**Kick-off: half-height blade server**

Our data-centre customers want more computing per rack without running more cables. We need a half-height blade server for our 16-bay enclosure, which supplies power, cooling air and network from behind. Plan for 50,000 a year.

**It must fit**
- Bays on a 54 mm pitch. Height 180.7 mm and depth 517.6 mm. Soft seals may stand out to 55.4 mm when free.
- Midplane connectors at the rear, which take about 150 N to mate. The enclosure has a fixed 4 mm pin under the blade, 4.5 mm in from its left side and 25 mm behind its foremost point.
- 12 V supply, at most 400 W.

**It must hold**
- Two 115 W processors, whose sockets need 180 to 270 N on each package.
- 16 DDR3 modules, 133.35 x 30 mm.
- Two 2.5 inch drives, 15 mm thick, both changed from the front aisle while the server runs.
- A network card and a RAID card, each 84 x 58 mm.

**In use**
- Inlet air is 10 to 35 °C. The enclosure moves 19 l/s through each blade and has 250 Pa to do it.
- One person fits or removes the blade without tools or moving a neighbour, with at most 80 N at the hand. Every catch releases with one finger, below 30 N.
- Memory is changed without tools.
- Mass at most 6.5 kg.
- Radio emissions to EN 55032 class A.

**Cost and making**
- Aim for 80 US dollars for everything except boards, processors, memory and drives.
- The maker is a volume server builder with its own press and moulding shops. It has no paint line. Final assembly is by hand.

---

Positions are x from the left face, y back from the bezel's face and z up from the underside, in mm.

## What 50 mm of width must hold

1. **Budget the heat first.** Processors take 230 W, memory 16 x 3 = 48 W, drives 18 W and four controller chips 32 W. That makes 328 W; with conversion losses I plan for 360 W, or 30 A at 12 V. At 19 l/s the air warms by 360 / (1.15 x 1005 x 0.019) ≈ 16 K.

2. **Make the body 50.5 wide.** On a 54 mm pitch this leaves 3.5 mm for seals against the next blade. The board stands along the left wall, so nearly everything goes in from the open right side.

3. **Put the processors in line, low down, with memory above.** Side by side, both would breathe fresh air. But two 73.5 mm sinks would take 147 of the 170 mm clear height, and the lower memory rows would have to start behind the drive drawer of point 5, which ends at y = 375. Their 145 mm sockets would then reach 520, beyond the rear wall. In line, each bank of eight modules lies next to its own processor. The price is that the rear sink gets warmed air.

4. **Lay the drives over the sinks, one behind the other.** A second drive above the first would push the memory back to y = 145. Then 145 + 305 of memory + 84 of card = 534, past the rear wall at 514. Over the sinks, the stack closes: the fins end at x = 29.5, the drawer tray starts at 30.2, and the drive bays end at 49.0 inside a cage wall at 49.7.

## Reaching the second drive

5. **Use a drawer with 270 mm of stroke.** A fixed rear bay would mean pulling the blade. With the drawer out, the rear drive is almost wholly in the aisle. Its bay can turn 20° about a rear pivot. Beside an installed neighbour it meets that blade's front edge at about 14°, which still moves its front 134 x sin 14° ≈ 32 mm sideways, past the 18 mm wide front bay. A spare loop of cable keeps both drives live.

6. **Run the drawer on folded steel.** Bought ball slides would add cost and thickness. Two 1.5 mm steel angles guide the tray's edges, and 67 mm stays engaged at full stroke. A collar in a slot stops it.

7. **Make both drive places alike.** Bay, carrier and backplane are each used twice, so one set of tools serves both.

## Cooling under a 30 mm ceiling

8. **Copper sinks with different fin pitches.** Fins are 13.8 high and 0.25 thick. The front row has a 1.82 pitch and the rear 1.3, so that enough air passes the front sink to reach the rear one.

9. **Clamp by springs, not by screw torque.** Four shouldered screws per sink set each spring to 9.5 mm. Ordered 13.5 mm long, at about 14 N/mm, each gives 56 N, or 225 N per processor. A 2.5 mm steel bolster between board and pan carries this load, so the board bends little under it.

10. **Close the ways round.** Foam seals fill the lanes beside the sinks and the gap under the board. A moulded baffle sits 1.2 mm over the modules, and its dam limits the memory's air.

## A shell that seals and opens

11. **Fold the body from galvanised coil.** There is no paint line, and precoated sheet needs none. The pan is 1.0 thick because it carries the board and clamps; panel and cage are 0.8.

12. **Put a perforated steel wall behind a plastic grid.** The steel shields and the bezel gives the face. The vents are 4.7 mm holes on a 5.9 pitch. Conductive foam on the right edge bridges to the next blade.

13. **Hold the panel with guides and one button.** Screws would need a tool. Five collars sit in L-shaped slots; pressing the button frees a barb, and the panel slides back 10 mm and lifts off.

## Seating the connectors by hand

14. **Use a lever under the floor.** A direct push needs 150 N, and jackscrews need a tool. The lever's claw pulls on the enclosure's pin, 8.5 mm to the side of the pivot, while a finger pushing square on the lever's face has an arm of about 25 mm and also pushes the blade itself inward. At the start of closing, 60° open, the blade moves 17 mm per radian: 150 x 17 / (25 + 17 x cos 60°) ≈ 76 N before friction, if the connectors already resist fully. Near the end it moves 9 mm per radian, which needs 150 x 9 / (25 + 9) ≈ 40 N. The lever's left flank is cut back so that, 60° open, it passes the catch of a blade on the left by 1.4 mm. A flank 2.6 mm fuller would meet that catch at about 54°, before the claw is fully clear of the pin. The slim arm is strong enough: its 1.9 mm floor alone, 16 mm wide, would bear 80 N at 80 x 25 / (1.9 x 16² / 6) ≈ 25 N/mm², and cast zinc yields at about 200. Lever, catch and housing are zinc castings, 5.5 to 5.7 mm high in the 6 mm under the pan.

## Making at 50,000 a year

- **Pan, rails, front wall, panel, cage, slides, tray, bays, carrier frames:** progressive dies. Bends have an inner radius of one thickness. The large outer pieces are punched from outside, so burrs lie inside.
- **Bolster and sink base:** blanked and tumbled.
- **Bezel, tab, baffle, drawer and carrier fronts, latches:** PC-ABS V0 mouldings, with draft. Carrier handles are glass-filled PBT; the rail nose is glass-filled PA6.
- **Light pipes and power key:** PC from polished moulds.
- **Lever, catch, housing:** hot-chamber zinc, nickel plated, with draft.
- **Fins:** stamped, zipped together and soldered to the base.
- **Chip sinks:** sawn from an aluminium extrusion.
- **Panel's leaf spring:** stamped from stainless spring strip.
- **Label and bolster insulators:** PC film, cut with steel-rule dies.
- **Seals:** foam profile, sawn to length.
- **Sink screws and coil springs:** headed and coiled from wire.
- **Bought:** processors, sockets, memory, drives, connectors, chips, capacitor pack, standoffs, pins, other screws and clips.

## Assembly order

1. Weld the rails and lower slide to the pan; press in the standoffs; fit the rail nose, bolsters and board seal.
2. Slide the board in from the front, under the lower slide, and screw it down. Add the cards.
3. Fit the sink seals, processors, sinks and memory.
4. Build the carriers, then the drawer with the rear carrier inside. Slide it into the cage and fit its latch.
5. Screw the cage in.
6. Build the front wall with bezel, lights and tab; fit it.
7. Fit latch housing, spring, catch and lever under the floor.
8. Lay in the baffle and capacitor pack, close the panel, stick on the gaskets and push in the front carrier.

## Check against the brief

- **Envelope:** met with the lever shut; 180.7 high, 517.6 deep, 50.5 wide in steel and 55.4 over free seals.
- **Mass:** met; 5.4 kg, against 6.5 kg.
- **Power:** met by budget; 360 W of the 400 W allowed.
- **Processors, memory, drives, cards:** met; the model has places for 2, 16, 2 and 2, at the brief's sizes.
- **Drives changed from the front while running:** met by layout for the front one. The rear one is to be tested: it needs the drawer out and its bay turned, and the bay touches the neighbour's front edge before its own stop. The open drawer also lets air pass over the sinks instead of through them, so how long it may stay out must be worked out too.
- **Socket force:** met; 225 N on each, within 180 to 270 N.
- **Air pressure:** missed. I estimate about 450 Pa for 19 l/s, against 250 Pa available. Low fins under the drives are the main trade-off. Before release, the vents in bezel and front wall, both sinks' fins and the baffle's dam must be opened up until 19 l/s passes at 250 Pa, and the processors' temperature worked out. The model doesn't have these wider openings yet.
- **Processors at 35 °C inlet:** not shown yet. Their case temperatures must first be calculated from the air that each sink really gets, already warmed for the rear one; then to be tested, the rear one first.
- **Hand force:** to be tested; about 40 N near the end, but about 76 N before friction if the connectors already resist fully at the start. That leaves only 4 N below the limit, so the connectors' force along their travel must be known before release. If they do resist that early, the lever needs a longer arm or a pivot nearer the pin.
- **Catches:** to be tested. The panel's leaf is the stiffest, at about 4.6 N/mm x 1.2 mm ≈ 6 N before any preload; the lever, drawer and carrier catches have 1.6 N springs.
- **Removal without tools or moving a neighbour:** met by layout. No tool is needed, and the lever swings its full 60° with 1.4 mm to spare beside the catch of a blade on its left.
- **Memory without tools:** met; panel and baffle lift away. Processors are worse placed: the drive cage must first be unscrewed.
- **Emissions:** to be tested.
- **Cost:** not costed; a piece-by-piece sum against the 80 US dollars is due before release. Unpainted coil, folded slides and shared drive parts serve it.

design.py (build123d, millimetres) builds the pieces and their assembly, and ends with product, the parts list, where each made piece names the folder of its shop programs. Its other words: bodies: what moves as one, the first standing still; joins: how the copies of a body hold; joints: a tree, each at 0 in the pose drawn; after: joints that move first; holds_by: the pair that keeps a setting, or hand, or load; lifts_off: kept on by its weight, or free to be pulled out; stops: copies that meet at the end of a range; followers: pushed along until they touch; springs: their two ends; cables: drawn only; order: each copy with the way it comes from, and how far; show: about six seconds of the product at work; part_of: the larger machine; limbs: a latch, tab or flap that bends as part of its piece; yearly: how many are made in a year; spec: the ratings, loads, sizes and flows of such a product; tools: tool points with their payload. Part 1 of 2:

FILE: design.py
"""Half-height two-socket blade server. x across the bay, y from the bezel to the midplane, z up."""
from math import cos, radians, sin, tan

from build123d import *

HEIGHT, OVERALL, DEPTH = 180.7, 55.4, 517.6
WIDTH, NOSE, FRONT = 50.5, -3, 18  # steel body; y of the lever's face and of the pan's mouth
REAR = NOSE + DEPTH
FLOOR, ROOF, LIP = 6, 178, 47.5  # outside of the pan's walls, and their free edge
THICK, THIN, LABEL = 1.0, 0.8, 0.25  # sheet and film
DRAFT, SHUT_OFF = 0.7, 3  # of the mouldings, and of their edges where cavity and core shut on each other
COLLAR = {THICK: 1.1, THIN: 1.0}  # height of a tapped M3 collar in each sheet
UP, DOWN, LEFT, RIGHT, BACK, FORE = (0, 0, 1), (0, 0, -1), (-1, 0, 0), (1, 0, 0), (0, 1, 0), (0, -1, 0)

# Vent grid of the bezel; the steel walls repeat its pitch
GRID, CELL, VENT, TOP_ROW = 5.9, 4.3, 4.7, 169
COLUMNS = [((3.3, 12.1), range(7, 14), range(14, 21)), ((13.6, 22.3), range(7, 10), range(10, 21)),  # x, blind rows, open rows
           ((18.8, 22.3), range(1, 7), []), ((24, 34.7), range(1, 9), []), ((36.3, 46.9), range(2), range(2, 9))]
LOW_COLUMN, LOW_ROW, LOW_FACE, CHIN = (15.7, 23.7), 11.6, 15, 40
BAY_EDGE, POCKET_X, POCKET_Z, POCKET_FLOOR, LEG_Z = 26.3, 46.3, 114, 108, 97.5  # the bezel's opening for the drawer
BEZEL_FACE, BEZEL_WALL, BLIND = 3, 1.8, 1.8  # depth of the open cells, wall, depth of the blind cells
BEZEL_SCREWS = [(26, 168.5), (12.85, 118.85), (12.85, 65.75)]
TAB_WIDTH, TAB_Z, TAB_STROKE = 14.8, 135, 45
CARD_X, CARD_Z = (1.25, 3.25), (139.5, 166.5)  # the tab's label card
DETENT_Y, DETENT, DETENT_RISE = 35, 1.8, 1.1  # root, depth and bump of the card's sprung edge
SERVICE_Z = 153  # service socket behind the tab
LIGHT_X, BAR_X, BAR_Z, KEY_Z, LENS_Z = 9.8, (2.3, 24), 43.65, 30, (21.2, 14.2)
KEY, LENS, BAR = 8.7, 2.8, 2.9
KEY_Y, LENS_Y, KEY_GAP, SWITCH_TRAVEL, SWITCH_H = LOW_FACE + 1.1, LOW_FACE + 1.5, 0.3, 0.2, 2.5
KEY_TRAVEL = KEY_GAP + SWITCH_TRAVEL
LIGHT_Y, SMALL_BOARD = FRONT + 5, 1.6  # face of the light board and thickness of the small boards
LIGHT_SCREWS = [(LIGHT_X, 37), (LIGHT_X, 50.5)]
ROOF_SCREWS = [(20, 28), (33, 28)]

# Access panel
PANEL_Y, PANEL_SLIDE, SKIRT_END = 50.3, 10, 502
SEAM_Y, SEAM_Z, STRIP_Y, STRIP_Z, SEAM = 291, 93.8, 380, 17, 0.4  # outline of the drive cage in the side
CREASE, HEM = 9.6, 38.5  # the joggle along the bottom; inner edge of the flanges
FIELDS, SINK = [((85.5, 114), 63, 28), ((204, 135), 91, 71)], 0.5  # sunk label fields: middle, length, height
BUTTON_AT, BUTTON_D = (67, 114), 20.5
PIN_X, TOP_PINS, BOTTOM_PINS = 43, (90, 270, 460), (400, 470)  # guide collars
LEAF, LEAF_X, LEAF_ROOT, BARB_Y, BARB, BARB_RISE = 0.6, 47, 100, 39.5, 8, 22
LEAF_R = 4  # bend radius of hard strip, in thicknesses
GASKET = [(0, 0), (OVERALL - WIDTH, 9.5), (OVERALL - WIDTH, 11.5), (0, 13.5)]
GASKET_Y, GASKET_Z = 21.5, [(99.4, 175), (7.7, 94.4)]  # drawn free; the next blade squeezes them

# Release lever
LEVER_AT, CATCH_AT, LEVER_SWING, CATCH_SWING = (13, 24), (40, 24), 60, 7.5
STOP_FROM, STOP_TO = 60, 85  # angles of the housing's stop block about the lever's pivot
CAST_Z, CAST_HEIGHT = FLOOR - 0.2, 5.5
CLAW_R, CLAW_WAY, CLAW_SLOT = 11.5, 195, 4.2  # takes the enclosure's pin
CATCH_SPRING = (46.3, 28.7, 3.2)
HOUSING_SCREWS, HOUSING_SEAT = [(18, 44), (43.5, 61)], (3.1, 2.1)
CAGE_SCREWS = [(44, y) for y in (110, 230, 345)]
RAIL_END, NOSE_TOP, NOSE_SCREWS = 492, 4.6, [(19, 501), (31, 501)]

# Drive carriers; a carrier's origin is the middle of its lever's face
DRIVE = (15, 100.45, 69.85)  # SFF-8201 2.5 inch drive
DRIVE_Y, DRIVE_HOLES, HOLE_X, BOTTOM_HOLES = 20, (14, 90.6), 4.5, 61.72  # M3 holes, from the connector end
RAIL_Z = 70.1 / 2  # takes the widest drive of SFF-8201
DRIVE_END = DRIVE_Y + DRIVE[1]
CARRIER_AT, BAY_PITCH = Vector(40, 13, 52), 143
BAYS = [CARRIER_AT, CARRIER_AT + Vector(0, BAY_PITCH)]
HALF_W, HALF_H, PLATE_Y = 7.9, 37.4, 16
HANDLE_PIVOT, HANDLE_SWING, HANDLE_T = (5.2, 32.5), 34, 2.3
EJECT_PIVOT, EJECT_SWING = (11.5, -19.7), 14
RING_Z, RING_D = -9.4, 10
SPRING_Z, BOSS_Z = (28.5, -29), (17, -1)
SPRING_D, SPRING_WIRE, SPRING_FIT, SPIGOT, PEG = 3.5, 0.3, 6, 2.6, 0.45
PIN_SEAT, PIN_BORE = 1.98, 2.2  # for knurled pins of 2 mm
RUNNER = (68, 56, 5, 1.55)  # middle, length, width, height
HANDLE_W, HUB_W, LUG_Y, BARB_NOTCH = 14.6, 4.2, 8.3, ((HANDLE_T, 5), (-21, -18.7))
HOUSING_TOP, EJECT_WINDOW = -21.3, 10.7
BAY_W, BAY_H, BAY_MOUTH, BACKPLANE_Y = 8.2, 37.6, 6.2, 126.5  # inside half sizes
BAY_PIVOT, BAY_TILT = (4.5, 134), 20
BACKPLANE_SCREWS, BACKPLANE_VENTS = [(0.5, -29), (0.5, 29)], [(-3.4, z) for z in (-21, -16, 16, 21)]
PLUG_X = 4  # SFF-8482 receptacle

# Drawer, all behind its front
STROKE, TRAY_X, TRAY_Y, TRAY_Z = 270, 30.2, (18.2, 375), (8.6, 91.3)
SLIDE, SLIDE_Y, STOP_X = 1.5, (38, 360), 36.6
STOP_Y = (sum(SLIDE_Y) + STROKE) / 2
PIVOT_AT = CARRIER_AT + Vector(BAY_PIVOT[0], BAY_PIVOT[1] + BAY_PITCH)
LATCH_AT, LATCH_SWING, LATCH_SPRING_Z = Vector(35.7, 12.5, 102.5), 9, 96.8
LATCH_W, LATCH_PIN = 5.5, 12
DRAWER_LEFT, DRAWER_SCREW = 28, (42.3, 97.2)
TONGUE_Y, TONGUE_Z = 29, TRAY_Z[0] + THIN + 0.05  # barb of the front's tongue

# Electronics, by (y, z) on the system board
BOARD_X, BOARD = 4, 2.0
BOARD_TOP = BOARD_X + BOARD
BOLSTER = 2.5
INSULATOR = BOARD_X - THICK - BOLSTER
FEET = [(y, 98.8) for y in (42, 208, 369)]
BOARD_SCREWS = [(45, 17), (208, 170.5), (42, 170.5), (369, 170.5), (369, 17), (500, 170.5), (500, 17)]
CPUS, CPU, SOCKET = [(112, 50), (250, 50)], (60, 42.5, 3.6), (70, 52, 3.4)  # 1,944-land package
PAD, BASE, FINS = 0.2, (104, 73.5, 2.5), (76, 13.8, 22)  # fins: length, height, length of the two top locks
FIN, FIN_ROWS = 0.25, [(1.82, 41), (1.3, 57)]  # pitch and count; the front sink is more open, so that enough air reaches the rear one
FIN_STACK = (FIN_ROWS[0][1] - 1) * FIN_ROWS[0][0] + FIN
SEAL_W, FLOOR_SEAL, FLOOR_SEAL_Y = 12, 4.4, 181  # air gaskets; the one under the board is squeezed by a third
BASE_X = BOARD_TOP + SOCKET[2] + CPU[2] + PAD
SINK_HOLES = [(u, v) for u in (-45, 45) for v in (-25, 25)]
SINK_SCREWS = [(y + u, z + v) for y, z in CPUS for u, v in SINK_HOLES]
CLAMP_D, CLAMP_WIRE, CLAMP_FIT = 7.5, 1.1, 9.5
SHOULDER, SHOULDER_D, CLIP_AT = BASE_X + BASE[2] + CLAMP_FIT - BOARD_TOP, 5, 3
SCREW_HEAD, SCREW_SOCKET, SCREW_THREAD, CLIP = (8.5, 2.6), (3, 1.8), 5, (9, 4, 0.7)
CHIP_SINK = (25, 18, 2, 7)  # side, height, base, fins
DIMM, DIMM_SEAT = (133.35, 30, 1.27), 2.4  # JEDEC MO-269, DDR3
DIMMS = [(y, 101 + 9.6 * row) for y in (128, 288) for row in range(8)]
CHIP, CHIPSET = (25, 2.4), [(330, 34), (330, 70)]
CARDS, CARD, CARD_LIFT = [(425, 48), (425, 138)], (84, 58), 10  # network and RAID card
CARD_HOLES, CARD_CHIP, CARD_PLUG = [(-36, 23), (36, -23), (-36, -23)], (-2, 0), (34, 8)
CARD_SCREWS = [(y + u, z + v) for y, z in CARDS for u, v in CARD_HOLES]
CARD_FACE = BOARD_TOP + CARD_LIFT + SMALL_BOARD
MIDPLANE = {"signal": (98, 32), "power": (68, 18), "guide": (124, 10)}  # z and height of each rear connector
PLUG_DEPTH, PLUG_HEIGHT = 24, 13
PLUG_Y = REAR - THICK - 0.5
LIGHT_HEADER, DRIVE_HEADERS, PACK_HEADER = (32, 78), [(392, 86), (392, 100)], (-36, 2)
HEADER_HEIGHT, CLIP_X, CABLE_Z, LIGHT_PLUG = 3.5, 38, 11, (LIGHT_X - 0.5, 22)
BAY_HEADER = Vector(-3, BACKPLANE_Y + SMALL_BOARD + HEADER_HEIGHT, 0)
BAFFLE_X, BAFFLE_Y, BAFFLE_Z, DAM_Y = 39.6, (50, 371), (SEAM_Z + 0.4, ROOF - THICK - 0.4), 361.5
BAFFLE_WALL, NOTCH = 2, 6
BAFFLE_LEGS, PACK_AT, PACK = [(52.6, BUTTON_AT[1]), (208, 135), (364, 139.4)], (320, 140), (60, 24, 7)
LEG_HOLE, LEG_SLOT = 2.2, (3.6, 2.4)  # the middle leg locates the baffle; the outer two stand in slots


def side(x):
    return Plane.YZ.offset(x)


def front(y):
    return Plane.XZ.offset(-y)


def level(z):
    return Plane.XY.offset(z)


def span(middle, size):
    return middle - size / 2, middle + size / 2


def rect(u, v, r=0):
    return [(u[0], v[0], r), (u[1], v[0], r), (u[1], v[1], r), (u[0], v[1], r)]


def polar(r, angle, at=(0, 0)):
    return at[0] + r * cos(radians(angle)), at[1] + r * sin(radians(angle))


def mirrored(half):
    """The outline that is symmetric about its v axis."""
    return half + [(-p[0], *p[1:]) for p in reversed(half)]


def profile(outline):
    """A face from corners (u, v) or (u, v, radius)."""
    with BuildSketch() as sketch:
        Polygon(*[p[:2] for p in outline], align=None)
        for u, v, r in (p for p in outline if len(p) > 2 and p[2]):
            fillet(sketch.vertices().sort_by_distance((u, v))[0], r)
    return sketch.face()


def drafted(plane, face, depth, draft):
    """The face extruded from the plane, either way, narrowing by the draft."""
    solid = Solid.extrude(face, (0, 0, depth))
    if draft:
        solid = solid.draft(solid.faces().sort_by(Axis.Z)[1:-1], Plane.XY, draft if depth > 0 else -draft)
    return plane.location * solid


def prisms(plane, outlines, depth, draft=0, mode=Mode.ADD):
    add([drafted(plane, profile(outline), depth, draft) for outline in outlines], mode=mode)


def prism(plane, outline, depth, draft=0, mode=Mode.ADD):
    prisms(plane, [outline], depth, draft, mode)


def block(x, y, z, mode=Mode.ADD):
    prism(level(z[0]), rect(x, y), z[1] - z[0], mode=mode)


def pins(plane, points, d, depth, draft=0, mode=Mode.ADD):
    add([drafted(plane, Face(Wire.make_circle(d / 2, Plane((*p, 0)))), depth, draft) for p in points], mode=mode)


def holes(plane, points, d, depth, draft=0):
    pins(plane, points, d, depth, draft, Mode.SUBTRACT)


def folded(plane, path, t, depth, r=1):
    """Sheet along a middle line, with an inner radius of r thicknesses at each corner."""
    ways = [(Vector(q) - Vector(p)).normalized() for p, q in zip(path, path[1:])]
    skins = {1: [], -1: []}
    for point, before, after in zip(path, ways[:1] + ways, ways + ways[-1:]):
        mitre, turn = Vector(UP).cross(before + after) / (1 + before.dot(after)), before.cross(after).Z
        for hand, skin in skins.items():
            corner = Vector(point) + mitre * hand * t / 2
            skin.append((round(corner.X, 9), round(corner.Y, 9), 0 if before == after else r * t if turn * hand > 0 else (r + 1) * t))
    prism(plane, skins[1] + skins[-1][::-1], depth)


def collars(plane, points, t, way):
    """Extruded holes of 3 mm, standing on the plane."""
    pins(plane, points, 3 + t, way * COLLAR[t])
    holes(plane.offset(-way * t), points, 3, way * (t + COLLAR[t]))


def emboss(plane, middle, length, width, r, rise, t):
    """A flat-topped form with walls at 45 degrees, standing on the plane."""
    h, way = abs(rise), rise / abs(rise)
    foot = rect(span(middle[0], length + 2 * h), span(middle[1], width + 2 * h), r + h)
    prism(plane, foot, rise, 45)
    prism(plane.offset(-way * t), foot, rise, 45, Mode.SUBTRACT)


def spring_pegs(y, points):
    """Half-sheared pegs that face the front."""
    pins(front(y), points, SPIGOT, PEG)
    holes(front(y + THIN), points, SPIGOT, PEG)


def row(n):
    return TOP_ROW - n * GRID


def skirt():
    """Middle line of the joggle and flange that wrap under the pan."""
    x, z = WIDTH - THIN / 2, FLOOR - THIN / 2
    return [(x, CREASE), (x - THIN, CREASE - 1.4), (x - THIN, z), (HEM, z)]


# ---- Chassis
def make_pan():
    half = THICK / 2
    with BuildPart() as pan:
        folded(front(FRONT), [(LIP, FLOOR + half), (half, FLOOR + half), (half, ROOF - half), (LIP, ROOF - half)], THICK, FRONT - REAR + 3)
        folded(level(FLOOR + 3), [(half, REAR - 10), (half, REAR - half), (WIDTH - 1, REAR - half)], THICK, ROOF - FLOOR - 6)  # rear wall
        prisms(front(REAR), [rect((BOARD_TOP - 0.5, BOARD_TOP + PLUG_HEIGHT + 0.5), span(z, h + 1), 0.6) for z, h in MIDPLANE.values()], THICK, mode=Mode.SUBTRACT)
        for z, places in ((ROOF - THICK, TOP_PINS), (FLOOR, BOTTOM_PINS)):
            a, b, way = *span(PIN_X, 4.2), PANEL_SLIDE
            prisms(level(z), [[(a, y - 1.9, 1.8), (b, y - 1.9, 1.8), (b, y + way - 2.3, 0.6), (LIP + 1, y + way - 2.3), (LIP + 1, y + way + 2.1), (a, y + way + 2.1, 1.8)]
                              for y in places], THICK, mode=Mode.SUBTRACT)
        holes(side(0), FEET + BOARD_SCREWS + SINK_SCREWS + CARD_SCREWS, 4.2, THICK)
        holes(level(FLOOR), [LEVER_AT, CATCH_AT], 4.2, THICK)
        holes(level(FLOOR), HOUSING_SCREWS[:1], 3.4, THICK)
        holes(level(ROOF), ROOF_SCREWS, 3.4, -THICK)
        collars(level(FLOOR + THICK), CAGE_SCREWS + HOUSING_SCREWS[1:] + NOSE_SCREWS, THICK, 1)
        grid = [(8.5 + i * GRID, row(n)) for i in range(7) for n in range(27)]
        holes(front(REAR), [(x, z) for x, z in grid if x > 24 or not 54 < z < 134], VENT, THICK)
    return pan.part


def make_top_rail():
    low, high = ROOF + THIN / 2, HEIGHT - THIN / 2
    with BuildPart() as rail:
        folded(front(46), [(6, high), (12, high), (14, low), (32, low), (34, high), (44, high)], THIN, 46 - REAR + 3)
        prisms(level(HEIGHT), [rect((39, 46), y, 1) for y in ((104, 124), (242, 248), (322, 338))], -THIN, mode=Mode.SUBTRACT)  # keying notches
    return rail.part


def make_bottom_rail():
    low, high = THIN / 2, FLOOR - THIN / 2
    with BuildPart() as rail:
        folded(front(72), [(7, low), (14, low), (14, high), (34, high), (34, low), (41, low)], THIN, 72 - RAIL_END)
    return rail.part


def make_rail_nose():
    # Lead-in that finds the bay's track
    y = RAIL_END + 0.3
    with BuildPart() as nose:
        prism(level(NOSE_TOP), [(14, y, 1), (46, y, 1), (46, y + 11, 2), (41, y + 19, 2), (19, y + 19, 2), (14, y + 14, 2)], -4.4, 1)
        pins(level(NOSE_TOP), NOSE_SCREWS, 8.5, FLOOR - NOSE_TOP)
        prism(level(NOSE_TOP), rect((37, 43.5), (y + 2, y + 11), 1), -2.6, 1, Mode.SUBTRACT)
        holes(level(0), NOSE_SCREWS, 6.4, HOUSING_SEAT[1], 1)
        holes(level(0), NOSE_SCREWS, 3.4, FLOOR)
    return nose.part


def make_front_wall():
    """Perforated shield behind the bezel; only its side flange shows."""
    y, half, low, high = FRONT + THICK / 2, THICK / 2, FLOOR + THICK, ROOF - THICK
    edge, sill = BAY_EDGE + 1, SEAM_Z + 1.5
    with BuildPart() as wall:
        prism(front(FRONT), [(1.2, low + 3.5), (edge, low + 3.5), (edge, POCKET_FLOOR + 1, 1), (POCKET_X + 0.2, POCKET_FLOOR + 1, 1), (POCKET_X + 0.2, sill), (WIDTH - 3, sill),
                             (WIDTH - 3, high - 3), (1.2, high - 3)], -THICK)
        folded(level(sill), [(WIDTH - 3.5, y), (WIDTH - half, y), (WIDTH - half, PANEL_Y - 0.3)], THICK, high - 3 - sill)
        block((WIDTH - THICK, WIDTH), (FRONT + 3, PANEL_Y - 0.3), (high - 4, ROOF))
        folded(side(9), [(y, low + 5), (y, low + half), (50, low + half)], THICK, 16)
        folded(side(9), [(y, high - 5), (y, high - half), (36, high - half)], THICK, 34)
        windows = [rect((0, CARD_X[1] + 0.25), (CARD_Z[0] - 0.3, CARD_Z[1] + 0.3)), rect((BOARD_TOP, BOARD_TOP + 8), span(SERVICE_Z, 18), 0.6)]
        prisms(front(FRONT), windows, -THICK, mode=Mode.SUBTRACT)
        holes(front(FRONT), BEZEL_SCREWS, 3.2, -THICK)
        holes(front(FRONT), LIGHT_SCREWS + [(LIGHT_X, z) for z in (BAR_Z, KEY_Z)], 4.2, -THICK)
        holes(front(FRONT), [(LIGHT_X, z) for z in LENS_Z], 2.8, -THICK)
        prism(side(WIDTH), rect((BARB_Y - 4, BARB_Y + 4.1), span(BUTTON_AT[1], BARB + 1), 0.6), -THICK, mode=Mode.SUBTRACT)
        collars(level(high - THICK), ROOF_SCREWS, THICK, -1)
        collars(level(low + THICK), HOUSING_SCREWS[:1], THICK, 1)
        grid = [(5.5 + i * GRID, row(n)) for i in range(7) for n in range(27)]
        solid = lambda x, z: (x > edge and z < 113) or (x < 18 and 133 < z) or (x < 15 and z < 57) or any(abs(x - u) < 5.3 and abs(z - v) < 5.3 for u, v in BEZEL_SCREWS)
        holes(front(FRONT), [p for p in grid if not solid(*p)], VENT, -THICK)
    return wall.part


def make_access_panel():
    x, top = WIDTH - THIN / 2, ROOF + 0.1 + THIN / 2
    y, z = SEAM_Y + SEAM, SEAM_Z + SEAM
    with BuildPart() as panel:
        folded(front(PANEL_Y), [(HEM, top), (x - 2.2, top), (x, top - 2.2), *skirt()], THIN, PANEL_Y - SKIRT_END)
        block((WIDTH - THIN, WIDTH), (SKIRT_END, REAR), (CREASE + 1.2, top - 3.6))
        prism(side(HEM - 1), [(0, 0), (STRIP_Y + SEAM, 0), (STRIP_Y + SEAM, STRIP_Z + SEAM), (y, STRIP_Z + SEAM, 6), (y, z), (72, z, 2), (66, z + 2.5, 2), (0, z + 2.5)],
              20, mode=Mode.SUBTRACT)
        for middle, length, height in FIELDS:
            emboss(side(WIDTH - THIN), middle, length, height, 2, -SINK, THIN)
        holes(side(WIDTH), [BUTTON_AT], BUTTON_D + 0.5, -3)
        collars(level(top - THIN / 2), [(PIN_X, y) for y in TOP_PINS], THIN, -1)
        collars(level(FLOOR), [(PIN_X, y) for y in BOTTOM_PINS], THIN, 1)
    return panel.part


def make_panel_label():
    (y, z), length, height = FIELDS[0]
    with BuildPart() as label:
        prism(Plane.XY, rect((0.5 - length / 2, length / 2 - 0.5), span(0, height - 0.5), 1.5), LABEL)
        holes(Plane.XY, [(BUTTON_AT[0] - y, 0)], BUTTON_D + 0.5, LABEL)
    return label.part


def make_panel_leaf():
    # Spring under the panel; its lanced barb stands in the front wall's window
    x, z = WIDTH - THIN - SINK - LEAF / 2, BUTTON_AT[1]
    with BuildPart() as leaf:
        folded(level(z - 8), [(x, LEAF_ROOT + 15), (x, LEAF_ROOT), (LEAF_X, LEAF_ROOT - 4), (LEAF_X, BARB_Y - 8)], LEAF, 16, LEAF_R)
        holes(side(LEAF_X - 1), [BUTTON_AT], 3, 2)
        block(span(LEAF_X, 2), span(BARB_Y, BARB), span(z, BARB), Mode.SUBTRACT)
        with Locations(Location((LEAF_X, BARB_Y - BARB / 2, z), (0, 0, -BARB_RISE))):
            Box(LEAF, BARB, BARB, align=(Align.CENTER, Align.MIN, Align.CENTER))
    return leaf.part

def make_panel_button(staked=True):
    # Its stud is heat-staked behind the leaf
    seat = LEAF_X + LEAF / 2
    flange, top = WIDTH - THIN - SINK - seat, WIDTH - seat
    with BuildPart() as button:
        with BuildSketch(Plane.XZ):
            with BuildLine():
                Polyline((0, top - 1.5), (0, 0), (11.5, 0), (11.5, flange), (BUTTON_D / 2, flange), (BUTTON_D / 2, top - 0.3), (BUTTON_D / 2 - 0.4, top), (8, top))
                TangentArc((0, top - 1.5), (8, top), tangent=(1, 0))
            make_face()
        revolve(axis=Axis.Z)
        stud, head, height = 2.9, 4.6, 0.7
        pins(Plane.XY, [(0, 0)], stud, -LEAF)
        pins(level(-LEAF), [(0, 0)], *((head, -height) if staked else (stud, -height * (head / stud) ** 2)))
    return button.part


def make_gasket(z):
    with BuildPart() as gasket:
        prism(Plane.XY, GASKET, z[1] - z[0])
    return gasket.part

# ---- Release lever
def make_lever():
    jaw = lambda along, across: polar(across, CLAW_WAY + 90, polar(along, CLAW_WAY))
    half, back = CLAW_SLOT / 2, STOP_TO + LEVER_SWING
    with BuildPart() as lever:
        prism(Plane.XY, [(29.5, NOSE - LEVER_AT[1], 0.8), (29.5, -19), (31.5, -19), (31.5, -18), (28.5, -15.5), (17, -9, 4), (10.5, 4, 2), (8.7, polar(CLAW_R, STOP_FROM)[1]),
                         polar(CLAW_R, STOP_FROM), polar(6, STOP_FROM), (*polar(8, (STOP_FROM + back) / 2), 5), polar(6, back), polar(CLAW_R, back), polar(CLAW_R, back + 20),
                         (*jaw(CLAW_R, -half), 0.8), (*jaw(6, -half), 1.5), (*jaw(6, half), 1.5),
                         (*jaw(CLAW_R, half), 0.8), (-11, -12, 3), (14, -26.7, 12)], -CAST_HEIGHT, 1.5)  # the left flank clears the next blade's catch
        prism(Plane.XY, [(24, -23.5, 1.5), (24, -17, 1.5), (13.5, -11, 3), (9.5, -4, 1.5), (3, -8.5, 2), (-6, -10, 1), (15, -23, 14)], -3.6, 3, Mode.SUBTRACT)
        holes(Plane.XY, [(0, 0)], 4.4, -CAST_HEIGHT)
        holes(level(-CAST_HEIGHT), [(0, 0)], 6.4, 1.8, 3)
    return lever.part


def make_lever_button():
    x, y = CATCH_SPRING[0] - CATCH_AT[0], CATCH_SPRING[1] - CATCH_AT[1]
    with BuildPart() as button:
        prism(Plane.XY, [(3, NOSE - CATCH_AT[1], 0.8), (9.5, NOSE - CATCH_AT[1], 2), (9.5, -7, 1), (7, -6), (7, -3), (9.5, -2), (9.5, 5.5), (x + 2, 5.5), (x + 2, y), (x - 2, y), (x - 2, 5.5),
                         (-6, 5.5), (-6, -4, 3), (5, -15.5), (5, -19.4), (3, -19.4)], -CAST_HEIGHT, 1.5)
        holes(Plane.XY, [(0, 0)], 4.4, -CAST_HEIGHT)
        holes(level(-CAST_HEIGHT), [(0, 0)], 6.4, 1.8, 3)
    return button.part


def spring_seat():
    x, y, _ = CATCH_SPRING
    return rect(span(x, 4.2), (y, y + SPRING_FIT + 0.15), 0.6)


def make_latch_housing():
    """Stops the lever and its button at both ends, and seats the button's spring."""
    with BuildPart() as housing:
        prism(level(FLOOR), [polar(6.9, STOP_TO, LEVER_AT), polar(6.9, STOP_FROM, LEVER_AT), polar(13, STOP_FROM, LEVER_AT), (28, 35, 2), (33, 29.5), (36, 29.5), (37, 30.7), (49.5, 30.7),
                             (49.5, 55, 1), (48, 56), (48, 70, 2), (13, 70, 2), (11, 42, 3), polar(13, STOP_TO, LEVER_AT)], 0.3 - FLOOR, 1.5)
        prisms(level(FLOOR), [rect((24.5, 46.5), (38, 54), 1.5), [(14.5, 49.5, 1.5), (22.5, 49.5, 1.5), (22.5, 56.5, 1.5), (37, 56.5, 1.5), (37, 67.5, 1.5), (15.5, 67.5, 1.5)]],
               -3.7, 3, Mode.SUBTRACT)
        prism(level(FLOOR), spring_seat(), CATCH_SPRING[2] - SPRING_D / 2 - 0.1 - FLOOR, 3, Mode.SUBTRACT)
        for point, seat in zip(HOUSING_SCREWS, HOUSING_SEAT):
            holes(level(0), [point], 6.6, seat, 3)
        holes(level(0), HOUSING_SCREWS, 3.4, FLOOR)
    return housing.part


# ---- Bezel
def bezel_room():
    """Outline of the hollow behind the grid."""
    w, x = BEZEL_WALL, TAB_WIDTH + 0.3 + BEZEL_WALL
    corners = [(w, CHIN + w), (BAY_EDGE - w, CHIN + w), (BAY_EDGE - w, POCKET_Z + 2.6), (WIDTH - 2.4, POCKET_Z + 2.6), (WIDTH - 2.4, HEIGHT - 2.4), (x, HEIGHT - 2.4),
               (x, TAB_Z - 0.3 - w), (w, TAB_Z - 0.3 - w)]
    return [(*corner, 1.2) for corner in corners]


def make_bezel():
    x, z, low = TAB_WIDTH + 0.3, TAB_Z - 0.3, FLOOR + THICK
    cells = lambda kind: [rect(column[0], span(row(n), CELL), 0.9) for column in COLUMNS for n in column[kind]]
    with BuildPart() as bezel:
        prism(front(FRONT), [(0, CHIN), (BAY_EDGE, CHIN), (BAY_EDGE, POCKET_Z), (POCKET_X, POCKET_Z), (POCKET_X, LEG_Z), (WIDTH, LEG_Z), (WIDTH, HEIGHT), (x, HEIGHT), (x, z), (0, z)],
              FRONT, DRAFT)
        rim = lambda axis: bezel.faces().sort_by(Axis.Y)[0].edges().filter_by(axis).filter_by(lambda e: e.length > 2)
        fillet(rim(Axis.X).sort_by(Axis.Z)[-1], 4)
        prism(side(POCKET_X - 1), [(-1, LEG_Z + 4.5), (-1, LEG_Z - 1), (FRONT / 2, LEG_Z - 1), (4, LEG_Z)], 6, mode=Mode.SUBTRACT)
        prism(level(LEG_Z), [(WIDTH - 1.6, -0.1), (WIDTH + 1, -0.1), (WIDTH + 1, 2.5)], HEIGHT, mode=Mode.SUBTRACT)
        prism(front(-0.1), rect((BAY_EDGE - 0.9, POCKET_X + 0.9), (LEG_Z - 9, POCKET_Z + 2)), -2, 40, Mode.SUBTRACT)
        block((0, BAY_EDGE), (LOW_FACE, FRONT), (low, CHIN + 1))
        block((BAY_EDGE - 1, POCKET_X + 1), (FRONT - BEZEL_WALL, FRONT), (POCKET_FLOOR, POCKET_Z + 1))
        with BuildPart(mode=Mode.SUBTRACT) as room:
            prism(front(FRONT), bezel_room(), FRONT - BEZEL_FACE, DRAFT)
            fillet(room.faces().sort_by(Axis.Y)[0].edges(), BEZEL_WALL / 2)
        prism(front(FRONT), rect((1.5, BAY_EDGE - 1.2), (low + 1.3, CHIN - 1.3)), FRONT - LENS_Y, mode=Mode.SUBTRACT)
        prism(front(FRONT), rect(span(LIGHT_X, KEY + 0.4), span(KEY_Z, KEY + 3), 0.3), FRONT - KEY_Y, mode=Mode.SUBTRACT)  # the key's seat
        pins(front(BEZEL_FACE), BEZEL_SCREWS, 6.2, BEZEL_FACE - FRONT, DRAFT)
        holes(front(FRONT), BEZEL_SCREWS, 2.4, FRONT - BEZEL_FACE - 0.5, 0.5)
        prisms(front(0), cells(1), -BLIND, mode=Mode.SUBTRACT)
        prisms(front(0), cells(2), -BEZEL_FACE, mode=Mode.SUBTRACT)
        block((BAR_X[0] - 0.1, BAR_X[1] + 0.1), (0, BEZEL_FACE + BEZEL_WALL / 2), span(BAR_Z, BAR + 0.2), Mode.SUBTRACT)
        windows = [rect(span(LIGHT_X, size), span(z, size), 0.3) for z, size in [(KEY_Z, KEY + 0.4), *((z, LENS + 0.2) for z in LENS_Z)]]
        prisms(front(LOW_FACE), windows + [rect(LOW_COLUMN, span(LOW_ROW + n * GRID, CELL), 0.9) for n in range(5)], -1.5, mode=Mode.SUBTRACT)
    return bezel.part


def make_pull_tab():
    end = FRONT + THICK + TAB_STROKE
    with BuildPart() as tab:
        prism(side(0), [(0, TAB_Z, 1), (FRONT, TAB_Z), (FRONT, HEIGHT), (0, HEIGHT, 4)], TAB_WIDTH, DRAFT)
        with BuildPart(mode=Mode.SUBTRACT) as scoop:
            prism(side(TAB_WIDTH), [(-1, 138.3), (7, 141), (7, 167), (-1, 169.3)], 3.8 - TAB_WIDTH, 1)
            fillet(scoop.faces().sort_by(Axis.X)[0].edges().sort_by(Axis.Y)[-1], 4)
        prism(side(TAB_WIDTH), [(9, TAB_Z + 2), (FRONT + 1, TAB_Z + 2), (FRONT + 1, HEIGHT - 2), (2, HEIGHT - 2, 2), (2, 171), (9, 169.5)], CARD_X[1] - TAB_WIDTH, DRAFT, Mode.SUBTRACT)
        low, high = CARD_Z
        tip, over = FRONT + THICK, low + DETENT
        prism(side(CARD_X[0]), [(FRONT - 1, over + 1.5), (DETENT_Y, over + 1.5, 0.6), (DETENT_Y, over, 0.6), (tip, over), (tip, low), (tip + 1.7, low - DETENT_RISE), (tip + 4.5, low),
                                (end, low), (end, low - 3), (end + 6, low - 3, 1), (end + 6, high, 1), (FRONT - 1, high)], CARD_X[1] - CARD_X[0])
    return tab.part


def make_status_bar():
    a, b = BAR_X
    with BuildPart() as bar:
        prism(level(-BAR / 2), [(a, 0), (b, 0), (b, 5), (LIGHT_X + 4, FRONT), (LIGHT_X + 1.4, FRONT), (LIGHT_X + 1.4, LIGHT_Y - 1.5), (LIGHT_X - 1.4, LIGHT_Y - 1.5),
                                (LIGHT_X - 1.4, FRONT), (LIGHT_X - 4, FRONT), (a, 5)], BAR)
        block((a + 3, b - 3), (BEZEL_FACE, BEZEL_FACE + 1.6), (0, BAR / 2 + 1))  # retaining lip
    return bar.part


def make_power_key():
    with BuildPart() as key:
        prism(front(0), rect(span(0, KEY), span(0, KEY), 0.3), 1.5)
        prism(front(0), rect(span(0, KEY), span(0, KEY + 2.4), 0.3), -1.1)
        pins(front(0), [(0, 0)], 2.6, KEY_Y + KEY_GAP + SWITCH_H - LIGHT_Y)
    return key.part


def make_lens():
    with BuildPart() as lens:
        prism(front(0), rect(span(0, LENS), span(0, LENS), 0.3), 1.6)
        prism(front(0), rect(span(0, 4.4), span(0, 4.4), 0.3), -1.5)
        pins(front(1.5), [(0, 0)], 2.5, -3.5, 1)
    return lens.part


def make_light_board():
    # Behind the bezel
    with BuildPart() as board:
        prism(Plane.XY, rect(span(LIGHT_X, 11.4), (10.5, 55), 1), SMALL_BOARD)
        holes(Plane.XY, LIGHT_SCREWS, 3.2, SMALL_BOARD)
    return board.part


# ---- Drive drawer
def make_drive_cage():
    x, z, foot = WIDTH - THIN / 2, SEAM_Z - THIN / 2, BOARD_TOP + THIN / 2
    mouth, end = FRONT + THICK, FEET[-1][0] + 5
    with BuildPart() as cage:
        folded(front(mouth), [(foot + 3, z), (x, z), *skirt()], THIN, mouth - STRIP_Y)
        for y, _ in FEET:
            folded(front(y - 5), [(foot + 5, z), (foot, z), (foot, FEET[0][1] + 4)], THIN, -10)
        prism(side(WIDTH - 2.5), [(SEAM_Y, STRIP_Z, 6.4), (REAR, STRIP_Z), (REAR, ROOF), (SEAM_Y, ROOF)], 3, mode=Mode.SUBTRACT)
        block((0, WIDTH), (end, REAR), (z - 1, ROOF), Mode.SUBTRACT)
        block((0, WIDTH), (0, 74), (0, CREASE + 1.2), Mode.SUBTRACT)
        block((WIDTH - THIN, WIDTH), (mouth, 72.5), (FLOOR + 1.2, CREASE + 2))
        prism(level(SEAM_Z), rect(span(LATCH_AT.X, LATCH_W + 1.4), (29.2, 37), 0.5), -THIN, mode=Mode.SUBTRACT)  # latch window
        holes(side(BOARD_TOP), FEET, 3.4, THIN)
        holes(level(FLOOR), CAGE_SCREWS, 3.4, -THIN)
    return cage.part


def make_slide():
    # The drawer's stop collar runs in the slot
    x = TRAY_X - 0.2 - SLIDE / 2
    with BuildPart() as slide:
        length = SLIDE_Y[1] - SLIDE_Y[0]
        folded(front(-length / 2), [(x, 6), (x, SLIDE / 2), (41.2, SLIDE / 2)], SLIDE, -length)
        prism(Plane.XY, rect(span(STOP_X, 4.2), span(0, STROKE + 3 + THIN), 1.8), SLIDE, mode=Mode.SUBTRACT)
    return slide.part


def make_drawer_tray():
    # Carries the front bay and the rear bay's pivot
    half, (start, end), (low, high) = THIN / 2, TRAY_Y, TRAY_Z
    x, y, ear = TRAY_X + half, PIVOT_AT.Y, CARRIER_AT.Z - BAY_H - THIN - 0.1
    with BuildPart() as tray:
        folded(front(start), [(WIDTH - 1.1, high - half), (x, high - half), (x, low + half), (WIDTH - 1.8, low + half)], THIN, start - end)
        block((TRAY_X - 1, WIDTH), (0, start + 2.6), (high - 2.4, high), Mode.SUBTRACT)
        folded(side(33), [(start + 5, high - half), (start + half, high - half), (start + half, 100.5)], THIN, 12.8)
        prism(side(TRAY_X), rect(span(y, 14), (ear - 2.1, ear + 19)), THIN, mode=Mode.SUBTRACT)
        folded(front(y - 5.5), [(x, ear - 2.6), (x, ear - half), (WIDTH - 2.1, ear - half)], THIN, -11)
        holes(level(ear - 1), [(PIVOT_AT.X, y)], 2.6, high)
        holes(front(start), [DRAWER_SCREW], 3.2, -THIN)
        prism(level(low), rect(span(CARRIER_AT.X, 8.4), (TONGUE_Y, TONGUE_Y + 4), 0.4), THIN, mode=Mode.SUBTRACT)
        spring_pegs(start, [(LATCH_AT.X, LATCH_SPRING_Z)])
        collars(level(high), [(STOP_X, STOP_Y)], THIN, 1)
    return tray.part


def make_drive_bay():
    # Guides one carrier and holds its backplane
    w, h, (px, py) = BAY_W + THIN / 2, BAY_H + THIN / 2, BAY_PIVOT
    wall, end = BACKPLANE_Y - THIN / 2, BACKPLANE_Y - 2.6
    with BuildPart() as bay:
        folded(front(BAY_MOUTH), [(w, h - 4.5), (w, h), (-w, h), (-w, -h), (w, -h), (w, 4.5 - h)], THIN, BAY_MOUTH - end)
        folded(level(-35), [(-w, end - 2), (-w, wall), (BAY_W - 0.5, wall)], THIN, 70)
        ear = [(THIN - BAY_W, end - 1), (BAY_W - THIN, end - 1), (BAY_W - THIN, end + 2), (px + 3.8, end + 4), (px + 3.8, py + 2.6, 2), (px - 6, py + 12.6, 1), (px - 9.4, py + 12.6), (THIN - BAY_W, py - 2)]
        for z in (BAY_H, -BAY_H - THIN):  # the ear's tail meets the tray at full tilt
            prism(level(z), ear, THIN)
        holes(level(-h - 1), [BAY_PIVOT], 2.6, 2 * h + 2)
        prism(level(BAY_H), rect((-2.5, 2.5), (7.9, 13), 0.4), THIN, mode=Mode.SUBTRACT)  # window for the handle's lug
        prism(front(BACKPLANE_Y), rect((0.3, 10), (-23, 23), 0.6), THIN, mode=Mode.SUBTRACT)
        holes(front(BACKPLANE_Y), BACKPLANE_VENTS, 3, THIN)
        collars(front(BACKPLANE_Y - THIN), BACKPLANE_SCREWS, THIN, 1)
    return bay.part


def make_backplane():
    with BuildPart() as board:
        prism(Plane.XY, rect((-7.6, 7.6), (-34, 34), 1), SMALL_BOARD)
        holes(Plane.XY, BACKPLANE_SCREWS, 3.2, SMALL_BOARD)
        holes(Plane.XY, BACKPLANE_VENTS, 3, SMALL_BOARD)
    return board.part


def latch_slot():
    # Between the cheeks, behind the paddle
    return drafted(front(TRAY_Y[0]), profile(rect(span(LATCH_AT.X, LATCH_W + 1.4), (94.3, LATCH_AT.Z + 5))), TRAY_Y[0] - 6.5, SHUT_OFF)


def make_drawer_front():
    """Frame round the front bay, with the grip and the latch's cheeks."""
    x, y, z = LATCH_AT
    back, left, low = TRAY_Y[0], CARRIER_AT.X - BAY_W, CARRIER_AT.Z - BAY_H - 0.2
    with BuildPart() as frame:
        prism(front(back), rect((DRAWER_LEFT, WIDTH - 0.2), (7.6, 94.8), 0.5), 3)
        prism(front(back), rect((left, left + 2 * BAY_W), (low, 92)), 3, mode=Mode.SUBTRACT)
        prism(front(back - 3), rect((left - 1.4, left + 2 * BAY_W + 0.4), (11.8, 92.4)), -1.6, 12, Mode.SUBTRACT)
        prism(front(back), rect(span(x, 14.6), (95.2, 98.4), 0.6), back - 4, DRAFT)
        prism(front(back), rect(span(x, LATCH_PIN + 0.4), (92.5, z + 3.5), 1), back - 9.3, DRAFT)
        pins(front(back), [DRAWER_SCREW], 5.8, 9, DRAFT)
        holes(front(back), [DRAWER_SCREW], 2.4, 7.5, 0.5)
        add(latch_slot(), mode=Mode.SUBTRACT)
        holes(side(x - LATCH_PIN / 2 - 1), [(y, z)], PIN_SEAT, LATCH_PIN + 2)
        prism(front(back), rect((DRAWER_LEFT + 0.1, TRAY_X - 0.2), (low, SEAM_Z - THIN - 0.4)), -8, DRAFT)  # rib behind the stile
        prism(front(back), rect((DRAWER_LEFT + 0.1, 32.4), (89.2, 94.7)), -0.6, DRAFT)  # carries the rib past the cage's edge
        prism(front(back), rect(span(CARRIER_AT.X, 10), (TONGUE_Z, TONGUE_Z + 2)), back - TONGUE_Y - 4, DRAFT)  # snaps into the tray's floor
        prism(side(CARRIER_AT.X - 3.5), [(TONGUE_Y, TONGUE_Z + 1), (TONGUE_Y, TONGUE_Z - 0.65), (TONGUE_Y + 1, TONGUE_Z - 0.6), (TONGUE_Y + 4, TONGUE_Z + 1)], 7)
    return frame.part


def make_drawer_latch():
    """Red paddle, and the hook that tucks under the cage's edge; about its pivot."""
    z = LATCH_SPRING_Z - LATCH_AT.Z
    seat = TRAY_Y[0] - SPRING_FIT - LATCH_AT.Y
    with BuildPart() as latch:
        for way in (1, -1):
            prism(side(0), [(-12.2, 4.6, 0.6), (-8.6, -2.8, 0.4), (-5.8, -2.8), (-9.4, 4.6, 0.6)], way * 7.6, DRAFT)
        prism(side(-LATCH_W / 2), [(-9.5, 2.2), (-7, -2.4), (-3, -2.4), (-3, z - 1.6), (seat, z - 1.6), (seat, -2.9), (2.5, -2), (7.5, -2), (16, -4, 1.5), (17.6, -8.6), (16.4, -10.7),
                                   (18, -10.7), (22.8, -8), (22.8, 1.2, 3), (0, 2.8)], LATCH_W)
        pins(front(seat), [(0, z)], SPIGOT, -1.2)
        holes(side(-LATCH_W / 2), [(0, 0)], PIN_BORE, LATCH_W)
    return latch.part


# ---- Drive carrier
def make_carrier_frame():
    # Vented shield and both rails in one
    h, y = RAIL_Z + THIN / 2, PLATE_Y + THIN / 2
    screws, (middle, length, width, rise) = [(HOLE_X, DRIVE_END - back) for back in DRIVE_HOLES], RUNNER
    with BuildPart() as frame:
        folded(side(-HALF_W), [(DRIVE_END - 9, h), (y, h), (y, -h), (DRIVE_END - 9, -h)], THIN, 2 * HALF_W)
        for way in (1, -1):
            emboss(level(way * (h + THIN / 2)), (0, middle), width, length, 1.5, way * rise, THIN)
        holes(level(-HALF_H), screws, 3.2, 2 * HALF_H)
        holes(front(PLATE_Y), [(0, z) for z in BOSS_Z], 2.4, -THIN)
        holes(front(PLATE_Y), [(x, z) for x in (-3, 3) for z in (23, 11.5, 6, -6.5, -12)], 3.8, -THIN)
        spring_pegs(PLATE_Y, [(0, z) for z in SPRING_Z])
    return frame.part


def carrier_room():
    # Its ceiling leans, as the way for the lug breaks through it
    half, ceiling, depth = 5.6, 36, PLATE_Y - 2.2
    with BuildPart(mode=Mode.PRIVATE) as room:
        prism(front(PLATE_Y), rect((-half, half), (-35.5, HALF_H)), depth, DRAFT)
        prism(front(PLATE_Y), rect((-HALF_W, HALF_W), (-HALF_H, ceiling)), depth, SHUT_OFF, Mode.INTERSECT)
    return room.part


def eject_window():
    """Its floor falls away, as the button dips."""
    return [(-0.1, -23.3), (-0.1, -32.9), (2.3, -35.2), (2.3, -23.3)]


def make_carrier_front():
    hy = HANDLE_PIVOT[0]
    with BuildPart() as body:
        prism(front(PLATE_Y), rect((-HALF_W, HALF_W), (-HALF_H, HALF_H), 0.5), PLATE_Y - hy, DRAFT)
        prism(front(hy), rect((-7.5, 7.5), (0.2 - HALF_H, HOUSING_TOP), 0.5), hy, DRAFT)
        add(carrier_room(), mode=Mode.SUBTRACT)
        prism(side(-EJECT_WINDOW / 2), eject_window(), EJECT_WINDOW, mode=Mode.SUBTRACT)
        prism(front(hy), rect((-2.4, 2.4), (30, 40)), -8.6, DRAFT, Mode.SUBTRACT)  # way for the lug
        for way in (1, -1):
            pins(side(way * 2.3), [HANDLE_PIVOT], 5, way * 5.3)
        prisms(front(hy), [rect((-7, 7), span(z, 1.6)) for z in BOSS_Z], hy - PLATE_Y, DRAFT)
        pins(front(hy), [(0, z) for z in BOSS_Z], 4.9, hy - PLATE_Y, DRAFT)
        holes(front(PLATE_Y), [(0, z) for z in BOSS_Z], 1.8, 8, 0.5)
        holes(side(-HALF_W), [HANDLE_PIVOT, EJECT_PIVOT], PIN_SEAT, 2 * HALF_W)
    return body.part

def make_carrier_handle():
    top, seat, half = HALF_H - 0.2, PLATE_Y - SPRING_FIT, HANDLE_W / 2
    with BuildPart() as handle:
        prism(front(0), mirrored([(half, -20.5, 0.4), (half, -4.4, 1), (3.75, -0.8, 1), (3.75, 24.5, 1), (half, 28, 1), (half, top, 0.5)]), -HANDLE_T)
        prism(front(0), mirrored([(3.2, 25.2), (5.8, 28), (5.8, 34.3)]), -0.3, mode=Mode.SUBTRACT)
        block((-8, 8), (0, 0.5), (-20.5, -19), Mode.SUBTRACT)
        holes(front(0), [(0, RING_Z)], RING_D, -HANDLE_T)
        with BuildSketch(front(HANDLE_T)):
            add(profile(rect(span(0, HUB_W), (26.4, top))))
        with BuildSketch(front(seat)):
            add(profile(rect(span(0, HUB_W - 2 * (seat - HANDLE_T) * tan(radians(SHUT_OFF))), (26.55, top + 0.12))))
        loft(ruled=True)
        prism(front(HANDLE_T), rect((-1.9, 1.9), (RING_Z + RING_D / 2 + 0.6, 27)), HANDLE_T - HANDLE_PIVOT[0], DRAFT)  # spine, which closes on the bosses
        block(span(0, 3.3), (LUG_Y, seat), (top, BAY_H + THIN))  # lug
        pins(front(seat), [(0, SPRING_Z[0])], SPIGOT, -1.2)
        prism(front(HANDLE_T), rect((-1.5, 1.5), (-20.3, -17)), -5.2, DRAFT)  # barb
        prisms(side(-2), [rect(*BARB_NOTCH), [(5.8, -20.4), (7.6, -20.4), (7.6, -18.7)]], 4, mode=Mode.SUBTRACT)
        holes(side(-HUB_W / 2), [HANDLE_PIVOT], PIN_BORE, HUB_W)
    return handle.part


def make_carrier_button():
    """Rocker: the red cap goes in, and its hook drops off the handle's barb."""
    (y, z), seat = EJECT_PIVOT, PLATE_Y - SPRING_FIT
    with BuildPart() as button:
        for way in (1, -1):
            prism(side(0), [(-0.3, -32.6, 0.4), (2, -32.6), (2, -30.6), (seat, -30.6), (seat, -27.4), (4.6, -27.4), (4.6, -24), (9, -24), (14.85, -24.6), (14.85, -21), (PLATE_Y, -17.4),
                            (PLATE_Y, -16.8), (y - 2.6, -16.8, 2), (y - 2.6, -21.4), (4.8, -21.4), (4.8, -19.1), (4, -19.1), (2.6, -20.8), (2.6, -23.6), (-0.3, -23.6, 0.4)], way * 5.1, DRAFT)
        pins(front(seat - 1), [(0, SPRING_Z[1])], SPIGOT, -2.2)
        holes(side(-6), [EJECT_PIVOT], PIN_BORE, 12)
    return button.part


def make_activity_ring():
    with BuildPart() as ring:
        pins(level(-HANDLE_T), [(0, 0)], RING_D - 0.1, HANDLE_T, DRAFT)
        prism(level(-HANDLE_T), rect(span(0, RING_D + 3), span(0, 7), 1), -1.1)  # flange
        with BuildSketch():
            Circle(3.6)
            Circle(2.6, mode=Mode.SUBTRACT)
            with PolarLocations(4.4, 4):
                Rectangle(2, 1)
        extrude(amount=-0.4, mode=Mode.SUBTRACT)
    return ring.part


# ---- Boards and cooling
def make_system_board():
    with BuildPart() as board:
        prism(Plane.XY, [(38, 10, 1), (REAR - 2.5, 10, 1), (REAR - 2.5, 175, 1), (21, 175, 1), (21, 62, 1), (38, 62, 2)], BOARD)
        holes(Plane.XY, FEET + BOARD_SCREWS + SINK_SCREWS + CARD_SCREWS, 3.2, BOARD)
        with BuildSketch():
            with Locations(BAFFLE_LEGS[1]):
                Circle(LEG_HOLE / 2)
            with Locations(BAFFLE_LEGS[::2]):
                SlotOverall(*LEG_SLOT)
        extrude(amount=BOARD, mode=Mode.SUBTRACT)
    return board.part


def make_card():
    with BuildPart() as card:
        prism(Plane.XY, rect(span(0, CARD[0]), span(0, CARD[1]), 2), SMALL_BOARD)
        holes(Plane.XY, CARD_HOLES, 3.2, SMALL_BOARD)
    return card.part


def make_bolster(t=BOLSTER):
    """Steel plate that takes the sink's load off the board; in film, its insulator."""
    with BuildPart() as bolster:
        prism(Plane.XY, rect((-52, 52), (-32, 32), 4), t)
        holes(Plane.XY, SINK_HOLES, 4.4, t)
    return bolster.part


def make_sink_base():
    with BuildPart() as base:
        prism(Plane.XY, rect(span(0, BASE[0]), span(0, BASE[1]), 3), BASE[2])
        holes(Plane.XY, SINK_HOLES, SHOULDER_D + 0.3, BASE[2])
    return base.part


def make_sink_fins(pitch, count):
    length, height, lock = FINS
    with BuildPart() as fins:
        block((0, length), (0, height), (0, FIN_STACK))
        gap = [(0, FIN), (length, FIN), (length, height - FIN), (length - lock, height - FIN), (length - lock, height), (lock, height), (lock, height - FIN), (0, height - FIN)]
        add([drafted(level(n * pitch + FIN), profile(gap), pitch - FIN, 0) for n in range(count - 1)], mode=Mode.SUBTRACT)
    return fins.part


def sink_seal():
    """Fills the lane beside a socket and its fins, up to the slide; drawn free, and squeezed by a quarter."""
    wall, fins, top = CPUS[0][1] - FLOOR - THICK + 0.7, FIN_STACK / 2 - 1.6, TRAY_X - SLIDE - 0.4
    foot, step = BOARD_TOP - 0.8, BASE_X + 1.6
    return [(foot, SOCKET[1] / 2), (step, SOCKET[1] / 2), (step, fins), (top, fins), (top, wall), (foot, wall)]


def floor_seal():
    return [p[:2] for p in rect((THICK, THICK + FLOOR_SEAL), (FLOOR + 2 * THICK, ROOF - 2 * THICK))]


def make_seal(outline):
    with BuildPart() as seal:
        prism(level(-SEAL_W / 2), outline, SEAL_W)
    return seal.part


def make_sink_screw():
    with BuildPart() as screw:
        pins(Plane.XY, [(0, 0)], 3, -SCREW_THREAD)
        pins(Plane.XY, [(0, 0)], SHOULDER_D, SHOULDER)
        pins(level(SHOULDER), [(0, 0)], *SCREW_HEAD)
        with BuildSketch(level(CLIP_AT)):
            Circle(SHOULDER_D)
            Circle(CLIP[1] / 2, mode=Mode.SUBTRACT)
        extrude(amount=CLIP[2] + 0.05, mode=Mode.SUBTRACT)
        with BuildSketch(level(SHOULDER + SCREW_HEAD[1])):
            RegularPolygon(SCREW_SOCKET[0] / 2, 6, major_radius=False)
        extrude(amount=-SCREW_SOCKET[1], mode=Mode.SUBTRACT)
    return screw.part


def chip_sink_outline():
    size, height, base, count = CHIP_SINK
    fins = [span((n - (count - 1) / 2) * (size - 1.2) / (count - 1), 1.2) for n in reversed(range(count))]
    return [(-size / 2, 0), (size / 2, 0)] + [p for a, b in fins for p in ((b, base), (b, height), (a, height), (a, base))][1:-1]


def make_chip_sink():
    with BuildPart() as sink:
        prism(side(-CHIP_SINK[0] / 2), chip_sink_outline(), CHIP_SINK[0])
    return sink.part


def baffle_notches():
    """Ways for the pack's lead and for the panel's leaf, which the notch's floor stops."""
    return [rect((PACK_AT[0], 380), span(PACK_AT[1], 4)), rect(span(BAFFLE_Y[0], 10), span(BUTTON_AT[1], 20))]


def make_baffle():
    """Shuts the way over the memory and holds the capacitor pack; its dam meters the memory's air, so that the rest goes through the sinks."""
    depth, wall, drop = WIDTH - THIN - SINK - 0.1 - BAFFLE_X, BAFFLE_WALL, BOARD_TOP - BAFFLE_X
    (start, end), (low, high) = ((a + wall, b - wall) for a, b in (BAFFLE_Y, BAFFLE_Z))
    (fore, aft), (under, over) = (span(middle, size + wall + 0.6) for middle, size in zip(PACK_AT, PACK))
    trays = [((start, 205), (low, high)), ((205 + wall, fore - wall), (low, high)), ((aft + wall, end), (low, high)),
             ((fore, aft), (low, under - wall)), ((fore, aft), (under, over)), ((fore, aft), (over + wall, high))]
    near, far, foot = BAFFLE_Z[0] + 0.2, BAFFLE_Z[1] - 0.2, FEET[1][0] + 6
    inner, outer, lean = wall / 2, 1.5 * wall, 0.3  # corner radii; how much each face of the dam falls back to its edge
    with BuildPart() as baffle:
        prism(level(depth), rect(BAFFLE_Y, BAFFLE_Z, outer + 0.2), -depth, 1)
        fillet(baffle.edges().group_by(Axis.Z)[0], outer)
        prism(level(outer), [(foot, near), (DAM_Y + 2 * wall, near), (DAM_Y + 2 * wall, far), (DAM_Y - wall, far), (DAM_Y - wall, near + 2 * wall), (foot, near + 2 * wall)],
              drop + 0.3 - outer, 0.5)
        with BuildPart(mode=Mode.SUBTRACT) as rooms:  # before and behind the dam
            prisms(level(drop), [rect((FRONT, DAM_Y + lean), (near + wall - lean, HEIGHT), 1.5), rect((DAM_Y + wall - lean, REAR), (0, HEIGHT), 1.5)], -drop, 0.5)
            fillet(rooms.edges().group_by(Axis.Z)[-1], inner)
        prisms(level(drop), [rect(span(DAM_Y, 10), span((a + b) / 2, 2.4)) for (_, a), (_, b) in zip(DIMMS[:7], DIMMS[1:8])], 6, 1, Mode.SUBTRACT)
        pins(level(outer), BAFFLE_LEGS, 4.3, drop - outer, DRAFT)
        pins(level(drop), BAFFLE_LEGS, 2, -2.5)
        with BuildPart(mode=Mode.SUBTRACT) as hollows:
            prisms(level(depth), [rect(*tray, inner + 0.2) for tray in trays], wall - depth, 1)
            fillet(hollows.edges().group_by(Axis.Z)[0], inner)
        prisms(level(depth), baffle_notches(), -NOTCH, SHUT_OFF, Mode.SUBTRACT)
    return baffle.part


def make_tube(outer, inner, length):
    with BuildPart() as tube:
        pins(Plane.XY, [(0, 0)], outer, length)
        if inner:
            holes(Plane.XY, [(0, 0)], inner, length)
    return tube.part


def make_box(length, width, height):
    with BuildPart() as box:
        block(span(0, length), span(0, width), (0, height))
    return box.part


def make_screw(d, length, head=5.7, height=1.65):
    with BuildPart() as screw:
        pins(Plane.XY, [(0, 0)], head, height)
        fillet(screw.edges().sort_by(Axis.Z)[-1], 0.75 * height if d == 3 else 0.8)
        pins(Plane.XY, [(0, 0)], d, -length)
        with BuildSketch(level(height)):
            RegularPolygon(d / 3, 6, major_radius=False)
        extrude(amount=-1, mode=Mode.SUBTRACT)
    return screw.part
